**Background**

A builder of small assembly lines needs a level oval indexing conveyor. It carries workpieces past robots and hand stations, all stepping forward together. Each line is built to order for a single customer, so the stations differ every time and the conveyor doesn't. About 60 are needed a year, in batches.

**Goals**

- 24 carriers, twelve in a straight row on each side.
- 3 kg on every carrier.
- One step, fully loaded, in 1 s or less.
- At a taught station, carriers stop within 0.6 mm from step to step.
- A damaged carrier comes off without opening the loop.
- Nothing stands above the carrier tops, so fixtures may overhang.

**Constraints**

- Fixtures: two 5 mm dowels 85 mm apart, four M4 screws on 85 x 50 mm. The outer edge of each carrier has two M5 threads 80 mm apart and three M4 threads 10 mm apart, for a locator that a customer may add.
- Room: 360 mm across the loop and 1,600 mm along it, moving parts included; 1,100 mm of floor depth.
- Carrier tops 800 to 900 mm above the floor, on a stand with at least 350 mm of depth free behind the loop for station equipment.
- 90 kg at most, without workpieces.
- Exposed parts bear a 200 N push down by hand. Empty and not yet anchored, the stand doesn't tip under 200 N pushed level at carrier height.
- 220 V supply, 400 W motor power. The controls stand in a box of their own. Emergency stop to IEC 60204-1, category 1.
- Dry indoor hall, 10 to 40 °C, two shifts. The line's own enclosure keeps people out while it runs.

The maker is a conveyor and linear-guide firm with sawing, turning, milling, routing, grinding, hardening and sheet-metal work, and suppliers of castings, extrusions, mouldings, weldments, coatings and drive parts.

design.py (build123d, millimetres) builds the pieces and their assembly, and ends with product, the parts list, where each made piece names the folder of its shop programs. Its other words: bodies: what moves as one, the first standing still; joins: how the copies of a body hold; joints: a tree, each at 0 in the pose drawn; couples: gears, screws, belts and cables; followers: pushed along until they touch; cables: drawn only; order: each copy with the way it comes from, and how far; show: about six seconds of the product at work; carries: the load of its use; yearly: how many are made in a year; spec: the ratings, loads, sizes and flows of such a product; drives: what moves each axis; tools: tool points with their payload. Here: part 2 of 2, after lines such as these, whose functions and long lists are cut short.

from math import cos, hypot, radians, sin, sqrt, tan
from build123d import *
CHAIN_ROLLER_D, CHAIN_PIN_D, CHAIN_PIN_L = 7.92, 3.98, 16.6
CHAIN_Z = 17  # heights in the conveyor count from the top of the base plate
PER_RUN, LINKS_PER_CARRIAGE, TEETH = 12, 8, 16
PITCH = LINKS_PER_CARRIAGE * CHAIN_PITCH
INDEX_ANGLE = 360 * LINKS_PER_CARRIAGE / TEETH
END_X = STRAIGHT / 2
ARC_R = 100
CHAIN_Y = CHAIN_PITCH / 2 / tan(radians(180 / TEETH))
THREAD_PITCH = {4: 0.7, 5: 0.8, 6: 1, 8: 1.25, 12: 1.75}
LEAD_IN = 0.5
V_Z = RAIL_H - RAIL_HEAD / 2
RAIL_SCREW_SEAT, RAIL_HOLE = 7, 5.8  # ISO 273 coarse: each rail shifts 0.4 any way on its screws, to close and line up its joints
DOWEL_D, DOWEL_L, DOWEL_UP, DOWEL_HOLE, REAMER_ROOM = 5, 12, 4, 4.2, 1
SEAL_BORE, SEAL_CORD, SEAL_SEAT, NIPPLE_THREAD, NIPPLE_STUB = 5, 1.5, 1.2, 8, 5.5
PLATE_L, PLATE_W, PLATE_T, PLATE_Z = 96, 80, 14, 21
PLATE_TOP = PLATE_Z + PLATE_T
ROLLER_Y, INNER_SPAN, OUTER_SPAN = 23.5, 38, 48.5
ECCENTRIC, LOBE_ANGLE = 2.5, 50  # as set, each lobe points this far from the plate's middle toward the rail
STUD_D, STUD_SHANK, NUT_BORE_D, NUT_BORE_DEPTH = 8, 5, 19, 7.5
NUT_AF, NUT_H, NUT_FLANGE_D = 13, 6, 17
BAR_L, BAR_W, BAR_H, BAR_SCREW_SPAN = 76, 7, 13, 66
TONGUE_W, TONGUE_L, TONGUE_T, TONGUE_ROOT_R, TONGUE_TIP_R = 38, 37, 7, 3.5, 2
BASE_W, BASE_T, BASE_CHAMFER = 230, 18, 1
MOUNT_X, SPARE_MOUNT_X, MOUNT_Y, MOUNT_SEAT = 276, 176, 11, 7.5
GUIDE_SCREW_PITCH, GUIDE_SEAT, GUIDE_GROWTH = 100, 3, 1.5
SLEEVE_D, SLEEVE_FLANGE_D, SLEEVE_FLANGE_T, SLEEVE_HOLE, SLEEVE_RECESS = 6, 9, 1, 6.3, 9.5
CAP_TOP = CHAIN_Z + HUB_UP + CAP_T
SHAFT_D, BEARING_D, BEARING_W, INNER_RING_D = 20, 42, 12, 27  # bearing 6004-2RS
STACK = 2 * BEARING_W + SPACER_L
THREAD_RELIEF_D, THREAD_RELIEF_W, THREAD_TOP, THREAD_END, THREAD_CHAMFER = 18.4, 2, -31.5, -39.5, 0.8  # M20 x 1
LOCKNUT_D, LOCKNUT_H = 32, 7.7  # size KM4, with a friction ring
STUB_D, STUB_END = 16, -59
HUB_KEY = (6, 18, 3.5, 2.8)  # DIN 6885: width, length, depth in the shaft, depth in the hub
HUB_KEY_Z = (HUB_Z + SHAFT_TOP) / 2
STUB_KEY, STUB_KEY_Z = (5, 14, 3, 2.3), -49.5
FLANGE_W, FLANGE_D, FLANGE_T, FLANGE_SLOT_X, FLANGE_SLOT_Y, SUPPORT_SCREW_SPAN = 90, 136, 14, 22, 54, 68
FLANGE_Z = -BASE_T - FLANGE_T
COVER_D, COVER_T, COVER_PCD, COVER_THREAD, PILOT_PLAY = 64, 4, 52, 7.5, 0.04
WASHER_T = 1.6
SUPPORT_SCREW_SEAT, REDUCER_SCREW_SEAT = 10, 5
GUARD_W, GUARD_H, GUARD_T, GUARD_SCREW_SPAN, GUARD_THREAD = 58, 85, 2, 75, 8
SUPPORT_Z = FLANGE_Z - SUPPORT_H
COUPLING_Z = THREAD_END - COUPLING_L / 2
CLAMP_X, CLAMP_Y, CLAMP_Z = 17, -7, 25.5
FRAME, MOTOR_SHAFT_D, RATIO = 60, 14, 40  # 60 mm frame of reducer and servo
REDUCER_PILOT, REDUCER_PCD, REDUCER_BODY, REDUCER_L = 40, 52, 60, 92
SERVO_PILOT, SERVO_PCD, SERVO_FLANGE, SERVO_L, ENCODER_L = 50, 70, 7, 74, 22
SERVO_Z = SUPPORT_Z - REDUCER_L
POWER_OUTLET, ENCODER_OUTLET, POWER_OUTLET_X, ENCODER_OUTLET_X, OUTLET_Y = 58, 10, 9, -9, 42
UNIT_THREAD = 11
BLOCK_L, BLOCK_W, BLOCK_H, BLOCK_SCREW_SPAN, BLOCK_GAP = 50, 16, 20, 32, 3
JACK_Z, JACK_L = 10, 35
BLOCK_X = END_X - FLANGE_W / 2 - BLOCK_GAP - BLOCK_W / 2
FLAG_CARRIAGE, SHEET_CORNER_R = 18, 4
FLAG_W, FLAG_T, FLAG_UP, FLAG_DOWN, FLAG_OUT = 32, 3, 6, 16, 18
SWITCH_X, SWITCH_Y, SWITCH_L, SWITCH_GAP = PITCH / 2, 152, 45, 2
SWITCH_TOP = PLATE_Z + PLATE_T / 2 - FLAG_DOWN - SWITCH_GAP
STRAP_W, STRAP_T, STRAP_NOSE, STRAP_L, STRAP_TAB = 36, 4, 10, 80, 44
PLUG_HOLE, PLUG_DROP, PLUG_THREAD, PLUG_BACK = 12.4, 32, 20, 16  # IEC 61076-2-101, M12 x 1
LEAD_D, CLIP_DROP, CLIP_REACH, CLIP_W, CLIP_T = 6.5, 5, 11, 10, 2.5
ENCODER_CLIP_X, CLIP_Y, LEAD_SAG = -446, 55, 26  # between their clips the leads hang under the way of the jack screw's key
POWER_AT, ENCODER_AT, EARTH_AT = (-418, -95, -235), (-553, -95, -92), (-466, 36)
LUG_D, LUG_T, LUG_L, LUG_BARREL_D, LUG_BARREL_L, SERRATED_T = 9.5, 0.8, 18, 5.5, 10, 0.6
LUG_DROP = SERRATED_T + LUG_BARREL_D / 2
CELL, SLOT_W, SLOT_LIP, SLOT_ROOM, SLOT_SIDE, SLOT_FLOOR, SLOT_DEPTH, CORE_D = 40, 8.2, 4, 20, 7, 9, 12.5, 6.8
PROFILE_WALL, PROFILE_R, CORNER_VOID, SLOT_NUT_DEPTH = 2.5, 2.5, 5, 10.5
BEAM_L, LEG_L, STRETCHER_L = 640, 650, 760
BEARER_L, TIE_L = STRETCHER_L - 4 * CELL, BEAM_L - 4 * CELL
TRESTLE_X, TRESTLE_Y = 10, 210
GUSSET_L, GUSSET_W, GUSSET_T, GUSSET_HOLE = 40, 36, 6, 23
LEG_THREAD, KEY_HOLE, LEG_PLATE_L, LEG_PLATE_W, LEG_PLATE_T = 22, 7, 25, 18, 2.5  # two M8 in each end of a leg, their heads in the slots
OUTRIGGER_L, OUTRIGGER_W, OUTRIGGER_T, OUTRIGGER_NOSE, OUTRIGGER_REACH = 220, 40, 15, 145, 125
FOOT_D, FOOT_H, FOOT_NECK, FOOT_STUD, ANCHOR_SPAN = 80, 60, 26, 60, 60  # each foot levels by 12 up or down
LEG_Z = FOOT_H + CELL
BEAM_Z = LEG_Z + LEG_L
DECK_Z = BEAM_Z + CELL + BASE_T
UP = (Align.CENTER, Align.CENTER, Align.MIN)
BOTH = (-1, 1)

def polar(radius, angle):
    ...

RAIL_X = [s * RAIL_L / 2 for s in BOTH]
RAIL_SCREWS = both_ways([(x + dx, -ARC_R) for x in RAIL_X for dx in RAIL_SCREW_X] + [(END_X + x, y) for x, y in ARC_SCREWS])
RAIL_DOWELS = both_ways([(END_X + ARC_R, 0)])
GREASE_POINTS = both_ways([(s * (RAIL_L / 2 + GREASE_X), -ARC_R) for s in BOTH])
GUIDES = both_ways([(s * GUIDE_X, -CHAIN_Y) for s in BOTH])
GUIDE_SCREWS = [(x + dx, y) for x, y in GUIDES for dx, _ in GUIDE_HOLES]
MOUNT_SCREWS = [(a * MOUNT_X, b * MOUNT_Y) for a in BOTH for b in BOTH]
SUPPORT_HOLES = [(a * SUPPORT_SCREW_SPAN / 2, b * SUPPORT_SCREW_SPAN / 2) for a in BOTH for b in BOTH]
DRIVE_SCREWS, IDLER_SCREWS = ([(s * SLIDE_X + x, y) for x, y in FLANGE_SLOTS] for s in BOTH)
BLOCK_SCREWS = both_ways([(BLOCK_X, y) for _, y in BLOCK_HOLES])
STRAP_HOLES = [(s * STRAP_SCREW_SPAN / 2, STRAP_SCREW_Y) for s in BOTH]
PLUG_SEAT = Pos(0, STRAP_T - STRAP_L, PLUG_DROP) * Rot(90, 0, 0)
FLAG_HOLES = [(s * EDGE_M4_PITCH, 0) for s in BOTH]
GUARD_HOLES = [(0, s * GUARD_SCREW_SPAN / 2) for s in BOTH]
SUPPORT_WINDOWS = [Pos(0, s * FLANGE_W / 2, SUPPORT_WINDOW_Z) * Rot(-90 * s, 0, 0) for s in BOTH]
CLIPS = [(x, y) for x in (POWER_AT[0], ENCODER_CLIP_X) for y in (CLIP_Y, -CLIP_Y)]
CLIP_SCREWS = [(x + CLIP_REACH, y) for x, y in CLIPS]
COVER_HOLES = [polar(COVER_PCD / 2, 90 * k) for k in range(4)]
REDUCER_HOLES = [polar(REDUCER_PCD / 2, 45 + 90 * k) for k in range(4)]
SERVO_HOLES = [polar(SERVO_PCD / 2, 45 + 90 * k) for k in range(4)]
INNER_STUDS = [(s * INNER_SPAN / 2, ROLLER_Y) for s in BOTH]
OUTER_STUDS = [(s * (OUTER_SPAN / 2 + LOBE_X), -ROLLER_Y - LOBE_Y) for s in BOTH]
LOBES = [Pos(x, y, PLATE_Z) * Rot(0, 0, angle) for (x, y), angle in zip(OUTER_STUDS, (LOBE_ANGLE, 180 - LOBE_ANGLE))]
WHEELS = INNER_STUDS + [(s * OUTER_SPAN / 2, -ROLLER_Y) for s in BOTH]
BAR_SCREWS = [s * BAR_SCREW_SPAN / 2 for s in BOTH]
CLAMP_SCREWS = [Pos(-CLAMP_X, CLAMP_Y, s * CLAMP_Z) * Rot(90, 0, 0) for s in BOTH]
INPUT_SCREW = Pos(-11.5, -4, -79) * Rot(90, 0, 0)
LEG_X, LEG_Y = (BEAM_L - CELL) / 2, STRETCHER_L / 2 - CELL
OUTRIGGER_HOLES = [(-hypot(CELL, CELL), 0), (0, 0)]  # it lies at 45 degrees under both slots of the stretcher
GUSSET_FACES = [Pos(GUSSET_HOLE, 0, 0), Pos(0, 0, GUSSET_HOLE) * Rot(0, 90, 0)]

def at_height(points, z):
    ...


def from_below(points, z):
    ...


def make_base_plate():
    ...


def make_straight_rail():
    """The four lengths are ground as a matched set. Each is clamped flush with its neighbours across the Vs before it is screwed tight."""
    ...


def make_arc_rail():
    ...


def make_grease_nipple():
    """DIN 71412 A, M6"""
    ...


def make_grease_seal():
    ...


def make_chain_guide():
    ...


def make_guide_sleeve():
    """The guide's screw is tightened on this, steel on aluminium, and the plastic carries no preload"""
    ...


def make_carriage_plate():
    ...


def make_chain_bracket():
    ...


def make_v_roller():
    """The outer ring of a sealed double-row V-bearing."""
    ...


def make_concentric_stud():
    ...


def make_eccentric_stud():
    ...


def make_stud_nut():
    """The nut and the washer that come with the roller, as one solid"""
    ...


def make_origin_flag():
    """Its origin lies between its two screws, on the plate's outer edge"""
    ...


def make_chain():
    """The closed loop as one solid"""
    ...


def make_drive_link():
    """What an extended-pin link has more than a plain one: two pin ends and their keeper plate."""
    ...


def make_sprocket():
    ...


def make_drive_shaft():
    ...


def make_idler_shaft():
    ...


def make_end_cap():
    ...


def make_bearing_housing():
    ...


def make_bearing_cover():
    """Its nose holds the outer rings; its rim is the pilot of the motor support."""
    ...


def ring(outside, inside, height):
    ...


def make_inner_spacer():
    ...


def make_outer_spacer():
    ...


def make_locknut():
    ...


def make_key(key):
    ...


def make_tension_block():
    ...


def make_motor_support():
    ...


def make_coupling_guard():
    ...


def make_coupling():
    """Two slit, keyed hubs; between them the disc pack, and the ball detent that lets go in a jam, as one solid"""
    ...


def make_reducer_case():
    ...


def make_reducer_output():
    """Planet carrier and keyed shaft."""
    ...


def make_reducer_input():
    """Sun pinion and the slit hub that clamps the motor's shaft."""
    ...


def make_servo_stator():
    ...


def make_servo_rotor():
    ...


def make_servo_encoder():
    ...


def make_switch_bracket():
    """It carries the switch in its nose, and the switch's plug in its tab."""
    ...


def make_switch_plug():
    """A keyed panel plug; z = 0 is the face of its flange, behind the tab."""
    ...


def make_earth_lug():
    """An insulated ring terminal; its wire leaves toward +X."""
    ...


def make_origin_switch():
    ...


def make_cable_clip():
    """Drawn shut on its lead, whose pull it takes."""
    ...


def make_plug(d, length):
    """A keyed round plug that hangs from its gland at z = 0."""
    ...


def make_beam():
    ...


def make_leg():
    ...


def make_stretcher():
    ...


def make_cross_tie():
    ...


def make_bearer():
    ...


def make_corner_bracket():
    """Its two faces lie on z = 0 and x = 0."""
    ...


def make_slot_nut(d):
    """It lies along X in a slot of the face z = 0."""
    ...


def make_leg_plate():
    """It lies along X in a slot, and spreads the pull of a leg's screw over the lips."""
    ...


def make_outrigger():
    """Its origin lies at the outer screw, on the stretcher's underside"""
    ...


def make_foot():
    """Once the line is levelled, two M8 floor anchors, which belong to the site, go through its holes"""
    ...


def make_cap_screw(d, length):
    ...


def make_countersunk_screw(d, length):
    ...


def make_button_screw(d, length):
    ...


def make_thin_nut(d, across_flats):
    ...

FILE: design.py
def make_dowel():
    """Tapped into its reamed hole, H7/m6, and shut in by the rail."""
    with BuildPart() as part:
        Cylinder(DOWEL_D / 2, DOWEL_L, align=UP)
        chamfer(part.edges().filter_by(GeomType.CIRCLE), LEAD_IN)
    return part.part


# ---------------------------------------------------------------- places

def entering_arc():
    """The carriage whose drive link stands at the start of an arc, seen from that link: its rear rollers are still on the straight."""
    low, high = 0, 15
    for _ in range(40):
        yaw = (low + high) / 2
        c, s = polar(1, yaw)
        reach = (ARC_R - ROLLER_Y - CHAIN_Y - INNER_SPAN / 2 * s) / c
        front = hypot(INNER_SPAN / 2 * c + reach * s, INNER_SPAN / 2 * s - reach * c - CHAIN_Y)
        low, high = (yaw, high) if front > ARC_R - ROLLER_Y else (low, yaw)
    return yaw, reach + ROLLER_Y


END_YAW, END_REACH = entering_arc()
END_FLOAT = ARC_R - CHAIN_Y - END_REACH
STEER_X, STEER_Y = END_FLOAT / tan(radians(END_YAW)), -END_FLOAT / 2  # the point beside its link that a carriage turns about as it enters an arc
SWING_X = CHAIN_Y * INNER_SPAN / 2 / (ARC_R - ROLLER_Y)  # the same on the arc
PIN_Z = PLATE_Z + BAR_H - TONGUE_T / 2
DECK = Pos(0, 0, DECK_Z)
HALVES = [DECK, DECK * Rot(0, 0, 180)]
DRIVE, IDLER = DECK * Pos(-END_X, 0), DECK * Pos(END_X, 0)
ENDS = [DRIVE, IDLER]
REDUCER, SERVO = DRIVE * Pos(0, 0, SUPPORT_Z), DRIVE * Pos(0, 0, SERVO_Z)
LINKS = [half * Pos(k * PITCH - END_X, -CHAIN_Y) for half in HALVES for k in range(PER_RUN)]
ON_LINK = [Rot(0, 0, -END_YAW) * Pos(0, -END_REACH), *[Pos(0, CHAIN_Y - ARC_R)] * (PER_RUN - 2), Rot(0, 0, END_YAW) * Pos(0, -END_REACH)]
CARRIAGES = [link * place for link, place in zip(LINKS, 2 * ON_LINK)]
FLAG = CARRIAGES[FLAG_CARRIAGE - 1] * Pos(0, -PLATE_W / 2, PLATE_Z + PLATE_T / 2) * Rot(90, 0, 0)
JACKS = [half * Pos(END_X - FLANGE_W / 2, 0, -BASE_T - JACK_Z) * Rot(0, -90, 0) for half in HALVES]
SWITCH = DECK * Pos(SWITCH_X, SWITCH_Y)
STRAP = SWITCH * Pos(0, 0, -BASE_T) * Rot(0, 180, 0)
GUARDS = [REDUCER * window for window in SUPPORT_WINDOWS]
SERVO_SEATS = [SERVO * at for at in from_below(SERVO_HOLES, -SERVO_FLANGE)]
EARTH_POINTS = [SERVO_SEATS[0], DECK * Pos(*EARTH_AT, -BASE_T) * Rot(0, 180, 0)]
ON_LUG = Pos(0, 0, SERRATED_T + LUG_T)

TRESTLE = Pos(TRESTLE_X, TRESTLE_Y)
STRETCHER_X, BEARER_X = BEAM_L / 2 - CELL, MOUNT_X - CELL / 2
CORNERS = [(a, b) for a in BOTH for b in BOTH]


def gusset(origin, along, across):
    return TRESTLE * Plane(origin, x_dir=along, z_dir=across).location


GUSSETS = [
    *[gusset((a * TIE_L / 2, b * BEARER_L / 2, LEG_Z - CELL / 2), (-a, 0, 0), (0, -b, 0)) for a, b in CORNERS],  # cross tie to stretcher
    *[gusset((a * LEG_X, b * BEARER_L / 2, LEG_Z), (0, -b, 0), (0, 0, 1)) for a, b in CORNERS],  # stretcher to leg
    *[gusset((a * STRETCHER_X, b * (LEG_Y + CELL / 2), BEAM_Z), (-a, 0, 0), (0, 0, -1)) for a, b in CORNERS],  # beam to leg
    *[gusset((a * (BEARER_X - CELL) - TRESTLE_X, b * BEARER_L / 2, BEAM_Z + CELL / 2), (-a, 0, 0), (0, -b, 0)) for a, b in CORNERS],  # beam to bearer
]
LEG_ENDS = [Pos(0, 0, LEG_Z - SLOT_LIP) * Rot(180, 0, 90), Pos(0, 0, BEAM_Z + SLOT_LIP)]
LEG_PLATES = [TRESTLE * Pos(a * LEG_X, b * LEG_Y + s * CELL / 2) * end for a, b in CORNERS for end in LEG_ENDS for s in BOTH]
OUTRIGGERS = [TRESTLE * Plane((a * LEG_X, b * (LEG_Y + CELL / 2), FOOT_H), x_dir=(a, b, 0), z_dir=(0, 0, 1)).location for a, b in CORNERS]
OUTRIGGER_SCREWS = [place * at for place in OUTRIGGERS for at in at_height(OUTRIGGER_HOLES, 0)]
FEET = [place * Pos(OUTRIGGER_REACH, 0) for place in OUTRIGGERS]

if __name__ == "__main__":
    m4x8, m4x10, m4x12 = (make_cap_screw(4, length) for length in (8, 10, 12))
    m5x10, m5x12, m5x14, m5x16 = (make_cap_screw(5, length) for length in (10, 12, 14, 16))
    m6x20, m6x25, m6x30, jack_screw, m6x90 = (make_cap_screw(6, length) for length in (20, 25, 30, JACK_L, 90))
    m8x16, m8x25 = (make_cap_screw(8, length) for length in (16, 25))
    button_m4, button_m8 = make_button_screw(4, 12), make_button_screw(8, 25)
    sunk_m4, sunk_m6 = make_countersunk_screw(4, 10), make_countersunk_screw(6, 16)
    straight_rail, arc_rail, dowel, guide = make_straight_rail(), make_arc_rail(), make_dowel(), make_chain_guide()
    nipple, grease_seal, sleeve = make_grease_nipple(), make_grease_seal(), make_guide_sleeve()
    plate, bracket, drive_link = make_carriage_plate(), make_chain_bracket(), make_drive_link()
    roller, concentric, eccentric, stud_nut = make_v_roller(), make_concentric_stud(), make_eccentric_stud(), make_stud_nut()
    sprocket, end_cap, hub_key, locknut = make_sprocket(), make_end_cap(), make_key(HUB_KEY), make_locknut()
    housing, cover, inner_spacer, outer_spacer = make_bearing_housing(), make_bearing_cover(), make_inner_spacer(), make_outer_spacer()
    inner_ring, outer_ring = ring(INNER_RING_D, SHAFT_D, BEARING_W), ring(BEARING_D, INNER_RING_D + 0.2, BEARING_W)
    washer, switch_nut, clip = ring(12, 6.4, WASHER_T), make_thin_nut(8, 13), make_cable_clip()
    tension_block, jack_nut, thin_m12 = make_tension_block(), make_thin_nut(6, 10), make_thin_nut(12, 18)
    guard, lug, serrated_washer = make_coupling_guard(), make_earth_lug(), ring(10, 5.3, SERRATED_T)
    beam, leg, stretcher, cross_tie, bearer = make_beam(), make_leg(), make_stretcher(), make_cross_tie(), make_bearer()
    corner_bracket, slot_nut, mount_nut, foot = make_corner_bracket(), make_slot_nut(8), make_slot_nut(6), make_foot()
    leg_plate, outrigger = make_leg_plate(), make_outrigger()
    assembly = Compound(children=[
        DECK * make_base_plate(),  # Base plate-1
        *[half * Pos(x, -ARC_R) * Rot(0, 0, 180 * (x < 0)) * straight_rail for half in HALVES for x in RAIL_X],  # Straight rail
        *[half * Pos(END_X, 0) * arc_rail for half in HALVES],  # Arc rail
        *[DECK * at * dowel for at in at_height(RAIL_DOWELS, DOWEL_UP - DOWEL_L)],  # Rail dowel
        *[DECK * at * m5x16 for at in at_height(RAIL_SCREWS, RAIL_SCREW_SEAT)],  # Rail screw
        *[DECK * at * grease_seal for at in at_height(GREASE_POINTS, -SEAL_SEAT / 2)],  # Grease seal
        *[DECK * at * nipple for at in from_below(GREASE_POINTS, -BASE_T)],  # Grease nipple
        *[DECK * at * guide for at in at_height(GUIDES, 0)],  # Chain guide
        *[DECK * at * sleeve for at in at_height(GUIDE_SCREWS, GUIDE_SEAT)],  # Guide sleeve
        *[DECK * at * button_m4 for at in at_height(GUIDE_SCREWS, GUIDE_SEAT + SLEEVE_FLANGE_T)],  # Guide screw
        DECK * Pos(0, 0, CHAIN_Z) * make_chain(),  # Chain-1
        *[link * Pos(0, 0, CHAIN_Z + CHAIN_PIN_L / 2) * drive_link for link in LINKS],  # Drive link
        *[c * Pos(0, 0, PLATE_TOP) * plate for c in CARRIAGES],  # Carriage plate
        *[c * at * concentric for c in CARRIAGES for at in at_height(INNER_STUDS, PLATE_Z)],  # Concentric stud
        *[c * at * eccentric for c in CARRIAGES for at in LOBES],  # Eccentric stud
        *[c * at * roller for c in CARRIAGES for at in at_height(WHEELS, V_Z)],  # V roller
        *[c * at * stud_nut for c in CARRIAGES for at in at_height(INNER_STUDS + OUTER_STUDS, PLATE_TOP - NUT_BORE_DEPTH)],  # Stud nut
        *[c * Pos(0, PLATE_W / 2, PLATE_Z) * bracket for c in CARRIAGES],  # Chain bracket
        *[c * Pos(x, PLATE_W / 2 + BAR_W, PLATE_Z + PLATE_T / 2) * Rot(-90, 0, 0) * m5x14 for c in CARRIAGES for x in BAR_SCREWS],  # Bracket screw
        *[end * housing for end in ENDS],  # Bearing housing
        *[end * Pos(0, 0, z) * outer_ring for end in ENDS for z in (-BEARING_W, -STACK)],  # Bearing outer ring
        *[end * Pos(0, 0, z) * inner_ring for end in ENDS for z in (-BEARING_W, -STACK)],  # Bearing inner ring
        *[end * Pos(0, 0, BEARING_W - STACK) * outer_spacer for end in ENDS],  # Outer spacer
        *[end * Pos(0, 0, BEARING_W - STACK) * inner_spacer for end in ENDS],  # Inner spacer
        *[end * Pos(0, 0, -STACK) * locknut for end in ENDS],  # Locknut
        *[end * Pos(0, 0, FLANGE_Z) * cover for end in ENDS],  # Bearing cover
        *[end * at * sunk_m4 for end in ENDS for at in from_below(COVER_HOLES, FLANGE_Z - COVER_T)],  # Cover screw
        DRIVE * make_drive_shaft(),  # Drive shaft-1
        IDLER * make_idler_shaft(),  # Idler shaft-1
        *[end * Pos(SHAFT_D / 2 - HUB_KEY[2], 0, HUB_KEY_Z) * hub_key for end in ENDS],  # Sprocket key
        *[end * Pos(0, 0, CHAIN_Z) * sprocket for end in ENDS],  # Sprocket
        *[end * Pos(0, 0, CAP_TOP) * end_cap for end in ENDS],  # End cap
        *[end * Pos(0, 0, CAP_TOP) * sunk_m6 for end in ENDS],  # End screw
        *[DECK * at * washer for at in from_below(IDLER_SCREWS, FLANGE_Z)],  # Idler washer
        *[DECK * at * m6x25 for at in from_below(IDLER_SCREWS, FLANGE_Z - WASHER_T)],  # Idler screw
        *[DECK * at * washer for at in from_below(DRIVE_SCREWS, FLANGE_Z)],  # Drive washer
        *[DECK * at * m6x25 for at in from_below(DRIVE_SCREWS, FLANGE_Z - WASHER_T)],  # Drive screw
        *[half * Pos(BLOCK_X, 0, -BASE_T) * tension_block for half in HALVES],  # Tension block
        *[DECK * at * m6x30 for at in from_below(BLOCK_SCREWS, -BASE_T - BLOCK_H)],  # Block screw
        *[at * Pos(0, 0, JACK_L) * jack_screw for at in JACKS],  # Jack screw
        *[at * Pos(0, 0, BLOCK_GAP + BLOCK_W) * jack_nut for at in JACKS],  # Jack nut
        DRIVE * Pos(STUB_D / 2 - STUB_KEY[2], 0, STUB_KEY_Z) * make_key(STUB_KEY),  # Coupling key-1
        DRIVE * Pos(0, 0, COUPLING_Z) * make_coupling(),  # Coupling-1
        *[DRIVE * Pos(0, 0, COUPLING_Z) * at * m5x16 for at in CLAMP_SCREWS],  # Coupling screw
        REDUCER * make_motor_support(),  # Motor support-1
        *[REDUCER * at * m6x90 for at in from_below(SUPPORT_HOLES, SUPPORT_SCREW_SEAT)],  # Support screw
        *[place * guard for place in GUARDS],  # Coupling guard
        *[place * at * m4x8 for place in GUARDS for at in at_height(GUARD_HOLES, GUARD_T)],  # Guard screw
        REDUCER * make_reducer_case(),  # Reducer case-1
        REDUCER * make_reducer_output(),  # Reducer output-1
        REDUCER * make_reducer_input(),  # Reducer input-1
        REDUCER * INPUT_SCREW * m4x12,  # Input screw-1
        *[REDUCER * at * m5x12 for at in at_height(REDUCER_HOLES, REDUCER_SCREW_SEAT)],  # Reducer screw
        SERVO * make_servo_stator(),  # Servo stator-1
        SERVO * make_servo_rotor(),  # Servo rotor-1
        SERVO * Pos(0, 0, -SERVO_L) * make_servo_encoder(),  # Servo encoder-1
        *[at * m5x16 for at in (SERVO_SEATS[0] * ON_LUG, *SERVO_SEATS[1:])],  # Servo screw
        *[at * serrated_washer for at in EARTH_POINTS],  # Earth washer
        *[at * Pos(0, 0, SERRATED_T) * lug for at in EARTH_POINTS],  # Earth lug
        EARTH_POINTS[1] * ON_LUG * m5x10,  # Earth screw-1
        FLAG * make_origin_flag(),  # Origin flag-1
        *[FLAG * at * m4x10 for at in at_height(FLAG_HOLES, FLAG_T)],  # Flag screw
        STRAP * make_switch_bracket(),  # Switch bracket-1
        *[STRAP * at * m4x12 for at in at_height(STRAP_HOLES, STRAP_T)],  # Switch screw
        SWITCH * Pos(0, 0, SWITCH_TOP) * make_origin_switch(),  # Origin switch-1
        *[SWITCH * at * switch_nut for at in (Pos(0, 0, -BASE_T), Pos(0, 0, -BASE_T - STRAP_T) * Rot(180, 0, 0))],  # Switch nut
        *[DECK * at * clip for at in at_height(CLIPS, -BASE_T)],  # Cable clip
        *[DECK * at * m4x10 for at in from_below(CLIP_SCREWS, -BASE_T - CLIP_T)],  # Clip screw
        DECK * Pos(POWER_AT) * make_plug(26, 58),  # Power plug-1
        DECK * Pos(ENCODER_AT) * make_plug(19, 44),  # Encoder plug-1
        STRAP * PLUG_SEAT * make_switch_plug(),  # Switch plug-1
        STRAP * PLUG_SEAT * Pos(0, 0, STRAP_T) * thin_m12,  # Plug nut-1
        *[TRESTLE * Pos(a * STRETCHER_X, 0, LEG_Z - CELL / 2) * Rot(0, 0, -90 * a) * stretcher for a in BOTH],  # Stretcher
        *[TRESTLE * Pos(0, b * LEG_Y, LEG_Z - CELL / 2) * cross_tie for b in BOTH],  # Cross tie
        *[TRESTLE * Pos(a * LEG_X, b * LEG_Y, LEG_Z + LEG_L / 2) * Rot(0, 90, 0) * leg for a, b in CORNERS],  # Leg
        *[TRESTLE * Pos(0, b * LEG_Y, BEAM_Z + CELL / 2) * beam for b in BOTH],  # Beam
        *[Pos(a * BEARER_X, TRESTLE_Y, BEAM_Z + CELL / 2) * Rot(0, 0, 90) * bearer for a in BOTH],  # Bearer
        *[at * corner_bracket for at in GUSSETS],  # Corner bracket
        *[at * face * slot_nut for at in GUSSETS for face in GUSSET_FACES],  # Slot nut
        *[at * face * Pos(0, 0, GUSSET_T) * m8x16 for at in GUSSETS for face in GUSSET_FACES],  # Trestle screw
        *[at * leg_plate for at in LEG_PLATES],  # Leg plate
        *[at * Pos(0, 0, LEG_PLATE_T) * button_m8 for at in LEG_PLATES],  # Leg screw
        *[at * outrigger for at in OUTRIGGERS],  # Outrigger
        *[Pos(at.position) * Rot(180, 0, 90) * slot_nut for at in OUTRIGGER_SCREWS],  # Foot nut
        *[at * Pos(0, 0, -OUTRIGGER_T) * Rot(180, 0, 0) * m8x25 for at in OUTRIGGER_SCREWS],  # Outrigger screw
        *[at * Pos(0, 0, -FOOT_H) * foot for at in FEET],  # Foot
        *[at * thin_m12 for at in FEET],  # Foot lock nut
        *[DECK * at * Rot(0, 0, 90) * mount_nut for at in at_height(MOUNT_SCREWS, -BASE_T)],  # Mounting nut
        *[DECK * at * m6x20 for at in at_height(MOUNT_SCREWS, -MOUNT_SEAT)],  # Mounting screw
    ])


# ---------------------------------------------------------------- product

def copies(name, *numbers):
    """Copies first to last, or 1 to last."""
    return [f"{name}-{k}" for k in range(numbers[0] if len(numbers) > 1 else 1, numbers[-1] + 1)]


def of_carriages(name, each, carriages):
    return [copy for n in carriages for copy in copies(name, each * (n - 1) + 1, each * n)]


def point(place, x=0, y=0, z=0):
    return list((place * Pos(x, y, z)).position)


def thread(d, place, start, end, pitch=None, male=False):
    return {"male": male, "d": d, "pitch": pitch or THREAD_PITCH[d], "from": point(place, z=start), "to": point(place, z=end)}


def made(name, material, finish, **more):
    return {name: {"folder": name.lower().replace(" ", "_"), "material": material, "finish": finish, **more}}


def put(names, way, travel):
    return {"put": names, "from": list(way), "travel": travel}


X, Y, Z = [1, 0, 0], [0, 1, 0], [0, 0, 1]
LEFT, FRONT, BELOW = [-1, 0, 0], [0, -1, 0], [0, 0, -1]
ALL = range(1, 2 * PER_RUN + 1)
ALUMINIUM, PROFILE_ALLOY, C45, FREE_STEEL = "aluminium 6061-T6", "aluminium 6063-T6", "steel C45", "free-cutting steel 11SMnPb30"
RAIL_STEEL, SHEET_STEEL = "bearing steel 100Cr6", "mild steel S235"
CHAIN_UNIT = "roller chain 08A-1, 192 links, two extended pins on every eighth"
ROLLER_UNIT = "V-groove track roller 25 x 14, 70 deg, sealed double-row ball bearing on a stud M8x1"
BEARING_UNIT = "deep-groove ball bearing 6004-2RS, 20 x 42 x 12, sealed both sides, greased for life"
REDUCER_UNIT = "planetary reducer, 60 mm frame, two stages, 40:1, 40 N m"
SERVO_UNIT = "AC servo motor 220 V 400 W, 1.27 N m, 3000 rpm, 60 mm frame, 23-bit encoder"
STUD = {"bought": ROLLER_UNIT, "material": "steel", "finish": "steel", "grams": 24,
        "threads": [thread(8, Pos(), STUD_SHANK, PLATE_T - 0.5, 1, True)]}
LOCKNUT_THREAD = [thread(SHAFT_D, Pos(), THREAD_TOP, THREAD_END, 1, True)]

pieces = {
    **made("Base plate", ALUMINIUM, "anodised aluminium"),
    **made("Straight rail", RAIL_STEEL, "blackened steel"),
    **made("Arc rail", RAIL_STEEL, "blackened steel"),
    **made("Chain guide", "HDPE", "#3fcf8e plastic"),
    **made("Carriage plate", ALUMINIUM, "anodised aluminium"),
    **made("Chain bracket", C45, "zinc steel"),
    **made("Sprocket", C45, "blackened steel"),
    **made("End cap", FREE_STEEL, "blackened steel"),
    **made("Drive shaft", C45, "steel", threads=LOCKNUT_THREAD),
    **made("Idler shaft", C45, "steel", threads=LOCKNUT_THREAD),
    **made("Bearing housing", ALUMINIUM, "anodised aluminium"),
    **made("Bearing cover", ALUMINIUM, "anodised aluminium"),
    **made("Inner spacer", FREE_STEEL, "steel"),
    **made("Outer spacer", FREE_STEEL, "steel"),
    **made("Tension block", C45, "blackened steel"),
    **made("Motor support", ALUMINIUM, "anodised aluminium"),
    **made("Coupling guard", SHEET_STEEL, "zinc steel"),
    **made("Origin flag", SHEET_STEEL, "zinc steel"),
    **made("Switch bracket", SHEET_STEEL, "zinc steel"),
    **made("Beam", PROFILE_ALLOY, "anodised aluminium"),
    **made("Leg", PROFILE_ALLOY, "anodised aluminium"),
    **made("Stretcher", PROFILE_ALLOY, "anodised aluminium"),
    **made("Cross tie", PROFILE_ALLOY, "anodised aluminium"),
    **made("Bearer", PROFILE_ALLOY, "anodised aluminium"),
    **made("Outrigger", SHEET_STEEL, "zinc steel"),
    "Chain": {"bought": CHAIN_UNIT, "material": "steel", "finish": "blackened steel", "grams": 1510},
    "Drive link": {"bought": CHAIN_UNIT, "material": "steel", "finish": "blackened steel", "grams": 3},
    "V roller": {"bought": ROLLER_UNIT, "material": "bearing steel", "finish": "steel", "grams": 26},
    "Concentric stud": STUD,
    "Eccentric stud": STUD,
    "Stud nut": {"bought": "nut M8x1, 5 high, with washer 17", "material": "steel", "finish": "zinc steel", "grams": 5,
                 "threads": [thread(8, Pos(), 0, NUT_H, 1)]},
    "Grease nipple": {"bought": "grease nipple DIN 71412 A M6", "material": "steel", "finish": "zinc steel", "grams": 3,
                      "threads": [thread(6, Pos(), 0, -NIPPLE_STUB, male=True)]},
    "Guide sleeve": {"bought": "flanged compression limiter for M4, 6 x 3, flange 9 x 1", "material": "steel", "finish": "zinc steel", "grams": 0.7},
    "Bearing outer ring": {"bought": BEARING_UNIT, "material": "bearing steel", "finish": "steel", "grams": 45},
    "Bearing inner ring": {"bought": BEARING_UNIT, "material": "bearing steel", "finish": "steel", "grams": 24},
    "Locknut": {"bought": "self-locking bearing nut M20x1, 32 x 7.7", "material": "steel", "finish": "steel", "grams": 23,
                "threads": [thread(SHAFT_D, Pos(), 0, -LOCKNUT_H, 1)]},
    "Sprocket key": {"bought": "parallel key DIN 6885 A 6x6x18", "material": C45, "finish": "steel", "grams": 5},
    "Coupling key": {"bought": "parallel key DIN 6885 A 5x5x14", "material": C45, "finish": "steel", "grams": 2.5},
    "Coupling": {"bought": "safety coupling 56 x 70, diaphragm and ball detent, keyed clamp hubs 16 and 14, 25 N m, lets go at 30 N m",
                 "material": "aluminium", "finish": "aluminium", "grams": 520, "threads": [thread(5, at, CLAMP_Y - 0.75, -25) for at in CLAMP_SCREWS]},
    "Reducer case": {"bought": REDUCER_UNIT, "material": "steel", "finish": "steel", "grams": 700,
                     "threads": [thread(5, at, 0, -UNIT_THREAD) for at in at_height(REDUCER_HOLES, 0) + from_below(SERVO_HOLES, -REDUCER_L)]},
    "Reducer output": {"bought": REDUCER_UNIT, "material": "steel", "finish": "steel", "grams": 380},
    "Reducer input": {"bought": REDUCER_UNIT, "material": "steel", "finish": "steel", "grams": 120, "threads": [thread(4, INPUT_SCREW, -4.75, -15)]},
    "Servo stator": {"bought": SERVO_UNIT, "material": "aluminium", "finish": "black paint", "grams": 900},
    "Servo rotor": {"bought": SERVO_UNIT, "material": "steel", "finish": "steel", "grams": 320},
    "Servo encoder": {"bought": SERVO_UNIT, "material": "PBT", "finish": "black plastic", "grams": 80},
    "Origin switch": {"bought": "inductive proximity sensor M8x1, NPN, 24 V 10 mA, 4 mm range", "material": "brass", "finish": "nickel",
                      "grams": 15, "threads": [thread(8, Pos(), 0, -SWITCH_L, 1, True)]},
    "Cable clip": {"bought": "nylon P-clip 6.4 mm", "material": "PA6", "finish": "black plastic", "grams": 1},
    "Power plug": {"bought": "round cable plug, 4 poles with earth, 250 V 15 A", "material": "PA6", "finish": "black plastic", "grams": 30},
    "Encoder plug": {"bought": "round cable plug, 7 poles, screened, 2 A", "material": "PA6", "finish": "black plastic", "grams": 14},
    "Switch plug": {"bought": "panel plug M12 A-coded, 4 poles, 4 A, rear mounting", "material": "brass", "finish": "nickel", "grams": 18,
                    "threads": [thread(12, Pos(), 0, PLUG_THREAD, 1, True)]},
    "Earth lug": {"bought": "insulated ring terminal M5 for 2.5 mm2", "material": "copper", "finish": "nickel", "grams": 1.2},
    "Earth washer": {"bought": "serrated lock washer DIN 6798 A 5.3", "material": "steel", "finish": "zinc steel", "grams": 0.3},
    "Corner bracket": {"bought": "die-cast corner bracket 40 x 40 for 8 mm slots", "material": "aluminium", "finish": "aluminium", "grams": 50},
    **{name: {"bought": f"T-slot nut M{d} for 8 mm slots", "material": "steel", "finish": "zinc steel", "grams": 17,
              "threads": [thread(d, Pos(), -2, -SLOT_NUT_DEPTH)]} for name, d in (("Slot nut", 8), ("Foot nut", 8), ("Mounting nut", 6))},
    "Leg plate": {"bought": "fastening plate 25 x 18 for M8 in 8 mm slots", "material": "steel", "finish": "zinc steel", "grams": 8},
    "Foot": {"bought": "levelling foot 80 with non-slip pad and two anchor holes, stud M12 x 60", "material": "steel", "finish": "zinc steel",
             "grams": 340, "threads": [thread(12, Pos(), FOOT_NECK, FOOT_NECK + FOOT_STUD, male=True)]},
    # Stud nuts, and the rail, guide, bracket, flag, end, cover, reducer, leg, outrigger and trestle screws, go in with medium thread locker.
    **{name: {"bought": size} for name, size in {
        "Rail dowel": "ISO2338 5x12", "Bracket screw": "ISO4762 M5x14", "Guide screw": "ISO7380 M4x12", "Cover screw": "ISO10642 M4x10",
        "Idler washer": "ISO7089 M6", "Idler screw": "ISO4762 M6x25", "Drive washer": "ISO7089 M6", "Drive screw": "ISO4762 M6x25",
        "Jack screw": "ISO4762 M6x35", "Jack nut": "ISO4035 M6", "Coupling screw": "ISO4762 M5x16", "Support screw": "ISO4762 M6x90",
        "Input screw": "ISO4762 M4x12", "Reducer screw": "ISO4762 M5x12", "Servo screw": "ISO4762 M5x16", "Flag screw": "ISO4762 M4x10",
        "Switch screw": "ISO4762 M4x12", "Switch nut": "ISO4035 M8x1", "Clip screw": "ISO4762 M4x10", "Trestle screw": "ISO4762 M8x16",
        "Mounting screw": "ISO4762 M6x20", "Guard screw": "ISO4762 M4x8", "Earth screw": "ISO4762 M5x10", "Plug nut": "ISO4035 M12x1",
        "Block screw": "ISO4762 M6x30", "Leg screw": "ISO7380 M8x25", "Outrigger screw": "ISO4762 M8x25", "Foot lock nut": "ISO4035 M12",
        "Grease seal": "ORING 5x1.5"}.items()},
    "Rail screw": {"bought": "ISO4762 M5x16", "finish": "stainless steel"},
    "End screw": {"bought": "ISO10642 M6x16", "finish": "stainless steel"},
}


def shaft_body(k):
    return [f"{name}-{k}" for name in ("Sprocket", "Sprocket key", "End cap", "End screw", "Inner spacer", "Locknut")] + copies("Bearing inner ring", 2 * k - 1, 2 * k)


bodies = {
    "frame": ["Base plate-1"],
    "drive sprocket": ["Drive shaft-1", *shaft_body(1), "Coupling key-1", "Coupling-1", *copies("Coupling screw", 2), "Reducer output-1"],
    "idler sprocket": ["Idler shaft-1", *shaft_body(2)],
    "rotor": ["Servo rotor-1", "Reducer input-1", "Input screw-1"],
}
joints = [
    {"name": "index", "type": "hinge", "on": "frame", "moves": "drive sprocket", "at": point(DRIVE), "axis": Z, "range": [0, INDEX_ANGLE]},
    {"name": "idler", "type": "hinge", "on": "frame", "moves": "idler sprocket", "at": point(IDLER), "axis": Z},
    {"name": "rotor", "type": "hinge", "on": "frame", "moves": "rotor", "at": point(SERVO), "axis": Z},
]
couples = [
    {"follows": "rotor", "drive": "index", "ratio": RATIO, "between": ["Reducer input-1", "Reducer output-1"], "unit": True},
    {"follows": "idler", "drive": "index", "between": ["Sprocket-2", "Sprocket-1"], "belt": "Chain-1"},
]
followers = []

# In one index the chain draws eleven drive links along each straight and swings the twelfth round the sprocket.
for n, link, place in zip(ALL, LINKS, CARRIAGES):
    side, station = (n - 1) // PER_RUN, (n - 1) % PER_RUN + 1
    carriage, pull, heading = f"carriage {n}", f"chain {n}", (X, LEFT)[side]
    behind, straight = f"Arc rail-{2 - side}", f"Straight rail-{2 * (n - 1) // PER_RUN + 1}"
    ahead, beyond = f"Arc rail-{1 + side}", f"Straight rail-{3 - 2 * side}"
    rear, front = of_carriages("V roller", 4, [n])[:2]
    bodies[f"link {n}"] = [f"Drive link-{n}"]
    bodies[carriage] = [copy for name, each in (("Carriage plate", 1), ("Concentric stud", 2), ("Eccentric stud", 2), ("Stud nut", 4),
                                                ("Chain bracket", 1), ("Bracket screw", 2)) for copy in of_carriages(name, each, [n])]
    in_chain = {"name": pull, "on": "frame", "moves": f"link {n}"}
    if station < PER_RUN:
        joints.append({**in_chain, "type": "slide", "at": point(link, z=CHAIN_Z), "axis": heading, "range": [0, PITCH]})
        couples.append({"follows": pull, "drive": "index", "ratio": PITCH / INDEX_ANGLE, "between": ["Sprocket-1", f"Drive link-{n}"], "belt": "Chain-1"})
    else:
        joints.append({**in_chain, "type": "hinge", "at": point(link, y=CHAIN_Y, z=CHAIN_Z), "axis": Z})
        couples.append({"follows": pull, "drive": f"chain {n - 1}", "ratio": INDEX_ANGLE / PITCH,
                        "between": [f"Drive link-{n}", f"Drive link-{n - 1}"], "belt": "Chain-1"})
    # On a straight the pins only push the carriage. Where straight and arc meet, the rail steers it and it floats on the pins.
    floats = {"name": f"steer {n}", "on": f"link {n}", "moves": carriage}
    if station == 1:
        joints.append({**floats, "type": "hinge", "at": point(link, STEER_X, STEER_Y, PIN_Z), "axis": Z, "range": [-1, END_YAW + 1]})
        followers.append({"joint": f"steer {n}", "between": [rear, behind, straight], "toward": 1})
    elif station == PER_RUN - 1:
        joints.append({**floats, "type": "hinge", "at": point(link, -STEER_X, STEER_Y, PIN_Z), "axis": Z, "range": [-1, END_YAW + 1]})
        followers.append({"joint": f"steer {n}", "between": [front, straight, ahead], "toward": -1})
    elif station == PER_RUN:
        joints.append({**floats, "type": "turn-slide", "at": point(link, -SWING_X, STEER_Y, PIN_Z), "axis": (Y, FRONT)[side], "about": Z,
                       "range": {"slide": [-1, 3], "turn": [-2 * END_YAW - 1, 1]}})
        on_rear = {"joint": f"steer {n}.slide", "between": [rear, straight, ahead], "toward": -1}
        on_front = {"joint": f"steer {n}.turn", "between": [front, ahead, beyond], "toward": -1}
        followers += 2 * [on_rear, on_front]
    else:
        joints.append({"name": f"travel {n}", "type": "slide", "on": "frame", "moves": carriage, "at": point(place, z=V_Z), "axis": heading, "range": [0, PITCH]})
        # No gearing: the link's pins bear on the sides of the bracket's slots
        couples.append({"follows": f"travel {n}", "drive": pull, "ratio": 1, "between": [f"Chain bracket-{n}", f"Drive link-{n}"]})
        pull = f"travel {n}"
    for k, (x, y) in enumerate(WHEELS, 4 * n - 3):
        bodies[f"roller {k}"] = [f"V roller-{k}"]
        joints.append({"name": f"roller {k}", "type": "hinge", "on": carriage, "moves": f"roller {k}", "at": point(place, x, y, V_Z), "axis": Z})
        rail = behind if station == 1 and x < 0 else ahead if station == PER_RUN and x > 0 else straight
        couples.append({"follows": f"roller {k}", "drive": pull, "friction": True, "between": [f"V roller-{k}", rail]})
bodies[f"carriage {FLAG_CARRIAGE}"] += ["Origin flag-1", *copies("Flag screw", 2)]


def bracket_steps(numbers):
    steps = []
    for k in numbers:
        faces = Plane(GUSSETS[k])
        steps += [put([f"Corner bracket-{k + 1}"], faces.x_dir + faces.z_dir, 20),
                  put([f"Trestle screw-{2 * k + 1}"], faces.z_dir, 50), put([f"Trestle screw-{2 * k + 2}"], faces.x_dir, 50)]
    return steps


def built_aside(name, steps, way, travel):
    return [{"group": name, "steps": steps}, put([f"@{name}"], way, travel)]


def trestle_steps():
    """Each member gets its slot nuts from one end. The legs' screws are started, slid into the slots by their heads, and tightened through the key holes."""
    nuts = {name: [] for name in copies("Stretcher", 2) + copies("Cross tie", 2) + copies("Leg", 4) + copies("Beam", 2) + copies("Bearer", 2)}
    for k in range(4):
        side, end, leg = k // 2 + 1, k % 2 + 1, f"Leg-{k + 1}"
        pairs = [(f"Cross tie-{end}", f"Stretcher-{side}"), (f"Stretcher-{side}", leg), (f"Beam-{end}", leg), (f"Beam-{end}", f"Bearer-{side}")]
        for level, pair in enumerate(pairs):
            for face, member in enumerate(pair, 1):
                nuts[member].append(f"Slot nut-{8 * level + 2 * k + face}")
        nuts[f"Bearer-{side}"].append(f"Mounting nut-{k + 1}")

    def with_nuts(member, along):
        return [{"put": [member]}, put(nuts[member], along, STRETCHER_L)]

    steps = []
    for kind, along in (("Stretcher", Y), ("Cross tie", X)):
        for k in (1, 2):
            steps += built_aside(f"{kind.lower()} {k}", with_nuts(f"{kind}-{k}", along), Z, 60)
    steps += bracket_steps(range(4))
    for end, outside in enumerate((FRONT, Y), 1):
        portal = with_nuts(f"Beam-{end}", X)
        for k, side in ((end, LEFT), (end + 2, X)):
            leg = with_nuts(f"Leg-{k}", Z)
            for n in range(4 * k - 3, 4 * k + 1):
                head = Plane(LEG_PLATES[n - 1]).z_dir
                leg += built_aside(f"leg screw {n}", [{"put": [f"Leg plate-{n}"]}, put([f"Leg screw-{n}"], head, 30)], head, 25)
            portal += built_aside(f"leg {k}", leg, side, 50) + bracket_steps([k + 7])
        steps += built_aside(f"portal {end}", portal, outside, 90)
    steps += bracket_steps(range(4, 8))
    for k, (_, b) in enumerate(CORNERS, 1):
        foot = [{"put": [f"Outrigger-{k}"]}, put([f"Foot-{k}"], BELOW, 50), put([f"Foot lock nut-{k}"], Z, 35)]
        steps += [put(copies("Foot nut", 2 * k - 1, 2 * k), [0, b, 0], 80), *built_aside(f"outrigger {k}", foot, BELOW, 30),
                  put(copies("Outrigger screw", 2 * k - 1, 2 * k), BELOW, 30)]
    for k in (1, 2):
        steps += built_aside(f"bearer {k}", with_nuts(f"Bearer-{k}", Y), Z, 60)
    return steps + bracket_steps(range(12, 16))


def tensioner_steps(k, outward):
    block = [{"put": [f"Jack screw-{k}"]}, put([f"Jack nut-{k}"], outward, 35), put([f"Tension block-{k}"], outward, 35)]
    return [*built_aside(f"tensioner {k}", block, BELOW, 30), put(copies("Block screw", 2 * k - 1, 2 * k), BELOW, 35)]


def shaft_unit(k, shaft):
    upper, lower = ([f"Bearing inner ring-{n}", f"Bearing outer ring-{n}"] for n in (2 * k - 1, 2 * k))
    return {"group": f"shaft unit {k}", "steps": [
        {"put": [shaft]}, put(upper, BELOW, 70), put([f"Inner spacer-{k}", f"Outer spacer-{k}"], BELOW, 60), put(lower, BELOW, 50),
        put([f"Locknut-{k}"], BELOW, 40), put([f"Bearing housing-{k}"], Z, 70), put([f"Bearing cover-{k}"], BELOW, 40),
        put(copies("Cover screw", 4 * k - 3, 4 * k), BELOW, 20), put([f"Sprocket key-{k}"], X, 15)]}


def carriage_steps(n):
    """Plate, bracket and inner rollers are screwed together on the bench, lowered over the chain's pins and drawn onto the inner V.
    One hand keeps them there. The other brings an outer roller up into its hole, lobe outward, and turns it in, its notch passing
    the plate's middle; the V then holds it, and the carriage stands. Set the other way round, it would be slack on the arcs."""
    place = CARRIAGES[n - 1]
    inward = Plane(place).y_dir
    wheels, nuts, studs = (of_carriages(name, each, [n]) for name, each in (("V roller", 4), ("Stud nut", 4), ("Eccentric stud", 2)))
    bench = [{"put": [f"Carriage plate-{n}"]}, put([f"Chain bracket-{n}"], inward, 10), put(of_carriages("Bracket screw", 2, [n]), inward, 40)]
    for stud, wheel, nut in zip(of_carriages("Concentric stud", 2, [n]), wheels, nuts):
        bench += [put([stud, wheel], BELOW, 15), put([nut], Z, 15)]
    steps = [{"group": f"plate {n}", "steps": bench}, {"put": [f"@plate {n}"], "path": [list(2 * inward), [0, 0, 35]]}]
    for s, lobe, stud, wheel, nut in zip(BOTH, LOBES, studs, wheels[2:], nuts[2:]):
        opening = {"at": point(place * lobe), "axis": Z, "angle": s * (90 + LOBE_ANGLE)}
        steps += [{"put": [stud, wheel], "turn": opening, "path": [[0, 0, -PLATE_T], list(-30 * inward)]}, put([nut], Z, 15)]
    return steps


order = [
    *trestle_steps(),
    put(["Base plate-1"], Z, 40), put(copies("Mounting screw", 4), Z, 40), put(copies("Rail dowel", len(RAIL_DOWELS)), Z, 20),
    put(copies("Grease seal", len(GREASE_POINTS)), Z, 10), put(copies("Grease nipple", len(GREASE_POINTS)), BELOW, 15),
    # The track is laid from the drive end, and the far arc slides up to close it. Each joint is set to 0.03 and stoned.
    put(["Arc rail-2"], Z, 20), put(["Straight rail-1", "Straight rail-4"], Z, 20), put(copies("Straight rail", 2, 3), Z, 20), put(["Arc rail-1"], Z, 20),
    put(copies("Rail screw", len(RAIL_SCREWS)), Z, 30),
    shaft_unit(2, "Idler shaft-1"), put(["@shaft unit 2"], BELOW, 60), put(copies("Idler washer", 4), BELOW, 20), put(copies("Idler screw", 4), BELOW, 35),
    shaft_unit(1, "Drive shaft-1"), put(["@shaft unit 1"], BELOW, 60), put(copies("Drive washer", 4), BELOW, 20), put(copies("Drive screw", 4), BELOW, 35),
    *tensioner_steps(1, X), *tensioner_steps(2, LEFT),
    put(["Coupling key-1"], X, 15), put(["Coupling-1"], BELOW, 30), put(["Coupling screw-2"], FRONT, 60),
    {"group": "gear head", "steps": [{"put": ["Motor support-1"]}, put(["Reducer case-1", "Reducer output-1", "Reducer input-1"], BELOW, 45),
                                     put(copies("Reducer screw", 4), Z, 100)]},
    put(["@gear head"], BELOW, 95), put(copies("Support screw", 4), BELOW, 100), put(["Coupling screw-1"], FRONT, 60),
    put(["Coupling guard-1"], BELOW, 20), put(copies("Guard screw", 2), FRONT, 20), put(["Coupling guard-2"], BELOW, 20), put(copies("Guard screw", 3, 4), Y, 20),
    put(["Servo stator-1", "Servo rotor-1", "Servo encoder-1"], BELOW, 40), put(copies("Earth washer", 2), BELOW, 110), put(copies("Earth lug", 2), BELOW, 110),
    put([*copies("Servo screw", 4), "Earth screw-1"], BELOW, 110), put(["Input screw-1"], FRONT, 45),
    put(copies("Sprocket", 2), Z, 35), put(copies("End cap", 2), Z, 15), put(copies("End screw", 2), Z, 25),
    put(copies("Chain guide", 4), Z, 30), put(copies("Guide sleeve", len(GUIDE_SCREWS)), Z, 25), put(copies("Guide screw", len(GUIDE_SCREWS)), Z, 35),
    # The chain comes with its drive links in it, and is closed by its connecting link
    {"put": ["Chain-1"], "in_place": "threaded"}, put(of_carriages("Drive link", 1, ALL), Z, 15),
    *[step for n in ALL for step in carriage_steps(n)],
    put(["Origin flag-1"], Y, 15), put(copies("Flag screw", 2), Y, 25),
    {"group": "origin switch", "steps": [{"put": ["Switch bracket-1"]}, put(["Origin switch-1"], BELOW, 40),
                                         put(["Switch nut-1"], Z, 40), put(["Switch nut-2"], BELOW, 20),
                                         put(["Switch plug-1"], Y, 25), put(["Plug nut-1"], FRONT, 25)]},
    put(["@origin switch"], BELOW, 40), put(copies("Switch screw", 2), BELOW, 20),
    put(copies("Cable clip", len(CLIPS)), BELOW, 15), put(copies("Clip screw", len(CLIPS)), BELOW, 20),
    put(["Power plug-1", "Encoder plug-1"], BELOW, 20),  # they come on the servo's leads, and hang by them
]


def lead(d, *way, finish="black rubber"):
    return {"d": d, "finish": finish, "through": [["frame", point(DECK, *at), heading] for at, heading in way]}


def through_clips(x):
    """Across the underside, from the rear clip to the front one."""
    rear, front = ([((x, y - s * CLIP_W / 2, -BASE_T - CLIP_DROP), FRONT) for s in BOTH] for y in (CLIP_Y, -CLIP_Y))
    return [*rear, ((x, 0, -BASE_T - LEAD_SAG), FRONT), *front]


# The servo drive, its safety relay and the 24 V supply stand in a box of their own; the leads end at their plugs.
#   motor    220 V three-phase from the drive, 2.8 A rated, 8.4 A peak: U, V, W and earth, 4 x 0.75 mm2, power plug (15 A)
#   encoder  5 V, 0.2 A from the drive: supply pair, data pair and screen, encoder plug
#   switch   24 V, 10 mA: plus, minus and the NPN signal to the drive's home input, switch plug
#   earth    the power lead's earth core ends on the motor's frame; 2.5 mm2 from there to the base plate bridges the anodised support
#   overload a 6 A breaker feeds the drive, which guards the motor against overheating; it limits the torque to 20 N m at the sprocket, and
#            trips on following error. In a hard jam the coupling lets go at 30 N m, so that the rotor's momentum doesn't reach the chain's pins
#   stop     IEC 60204-1 category 1: the safety relay's instant contact works the drive's quick-stop input, which brakes the loaded loop at the
#            torque limit in 0.07 s and 10 degrees; its delayed contacts open both torque-off inputs 0.2 s later. If the supply fails, the drive's
#            dynamic brake shorts the windings through the power lead. At rest a level loop needs no holding brake
# Chain, sprockets and the closing gaps between the plates lie open: the line that takes the conveyor encloses them, its doors in the stop circuit.
cables = [
    lead(LEAD_D, ((POWER_OUTLET_X - END_X, OUTLET_Y, SERVO_Z - POWER_OUTLET), Y), ((20 - END_X, 76, SERVO_Z - 22), Z), ((35 - END_X, 86, -95), Z),
         ((-460, 90, -36), X), *through_clips(POWER_AT[0]), ((*POWER_AT[:2], -65), BELOW), (POWER_AT, BELOW)),
    lead(LEAD_D, ((ENCODER_OUTLET_X - END_X, OUTLET_Y, SERVO_Z - SERVO_L - ENCODER_OUTLET), Y), ((-4 - END_X, 72, SERVO_Z - 52), Z), ((5 - END_X, 80, -75), Z),
         ((-510, 84, -30), X), ((-472, 85, -25), X), *through_clips(ENCODER_CLIP_X), ((-472, -85, -25), LEFT), ((-515, -88, -30), LEFT),
         ((*ENCODER_AT[:2], -68), BELOW), (ENCODER_AT, BELOW)),
    lead(4, ((SWITCH_X, SWITCH_Y, SWITCH_TOP - SWITCH_L), BELOW), ((SWITCH_X, SWITCH_Y - 15, -BASE_T - PLUG_DROP), FRONT),
         ((SWITCH_X, SWITCH_Y + STRAP_T - STRAP_L + PLUG_BACK, -BASE_T - PLUG_DROP), FRONT)),
    lead(3.6, ((SERVO_HOLES[0][0] + LUG_L - END_X, SERVO_HOLES[0][1], SERVO_Z - SERVO_FLANGE - LUG_DROP), X), ((65 - END_X, 22, SERVO_Z + 12), Z),
         ((EARTH_AT[0] - LUG_L - 22, EARTH_AT[1], -44), Z), ((EARTH_AT[0] - LUG_L, EARTH_AT[1], -BASE_T - LUG_DROP), X), finish="#9bb52a plastic"),
]

PAYLOAD_KG, CHAIN_PULL, RATED_TORQUE, RELEASE_TORQUE, HAND_FORCE = 3, 400, 25, 30, 200
MOVE_TIME, DWELL_TIME = 1.8, 0.3
product = {
    "name": "Oval ring-rail indexing conveyor",
    "yearly": 60,
    "pieces": pieces,
    "bodies": bodies,
    "joins": [
        *[[f"Bearing inner ring-{k}", shaft, "press"] for k, shaft in enumerate(2 * ["Drive shaft-1"] + 2 * ["Idler shaft-1"], 1)],
        ["Coupling-1", "Drive shaft-1", "clamp"], ["Coupling-1", "Reducer output-1", "clamp"], ["Reducer input-1", "Servo rotor-1", "clamp"],
    ],
    "joints": joints,
    "couples": couples,
    "followers": followers,
    # An index takes 0.8 s fully loaded and needs 13 N m, 9 of it for inertia; with light work it takes 0.6 s.
    # The servo gives 48 N m through the reducer; the coupling is the limit.
    # The chain alone places the carriages: stations repeat within 0.5 mm, and are taught again after tensioning.
    "drives": [{"joint": "index", "by": ["Servo stator-1", "Servo rotor-1"], "rated": RATED_TORQUE, "peak": RELEASE_TORQUE, "speed": 450, "brake": False}],
    "tools": [{"on": f"Carriage plate-{n}", "at": point(place, z=PLATE_TOP), "payload_kg": PAYLOAD_KG} for n, place in zip(ALL, CARRIAGES)],
    "cables": cables,
    "order": order,
    "show": [{"move": {"index": angle}, "seconds": seconds} for angle in (INDEX_ANGLE, 0, INDEX_ANGLE) for seconds in (MOVE_TIME, DWELL_TIME)],
    "carries": [{"on": of_carriages("Carriage plate", 1, ALL), "newtons": 10 * PAYLOAD_KG * len(ALL)}],
    "spec": {
        "grams": 71000,  # an estimate: 45 kg of conveyor and 26 of trestle
        "volts": 220,
        "watts": 400,
        "work": [{"drive": "index", "by": "motor", "out": "travel 2", "travel": PITCH, "newtons": CHAIN_PULL, "rated": 1000 * RATED_TORQUE}],
        "loads": [{"on": copy, "newtons": HAND_FORCE, "way": BELOW} for copy in ("Origin flag-1", "Switch bracket-1", "Chain bracket-6", "Carriage plate-1")],
    },
}
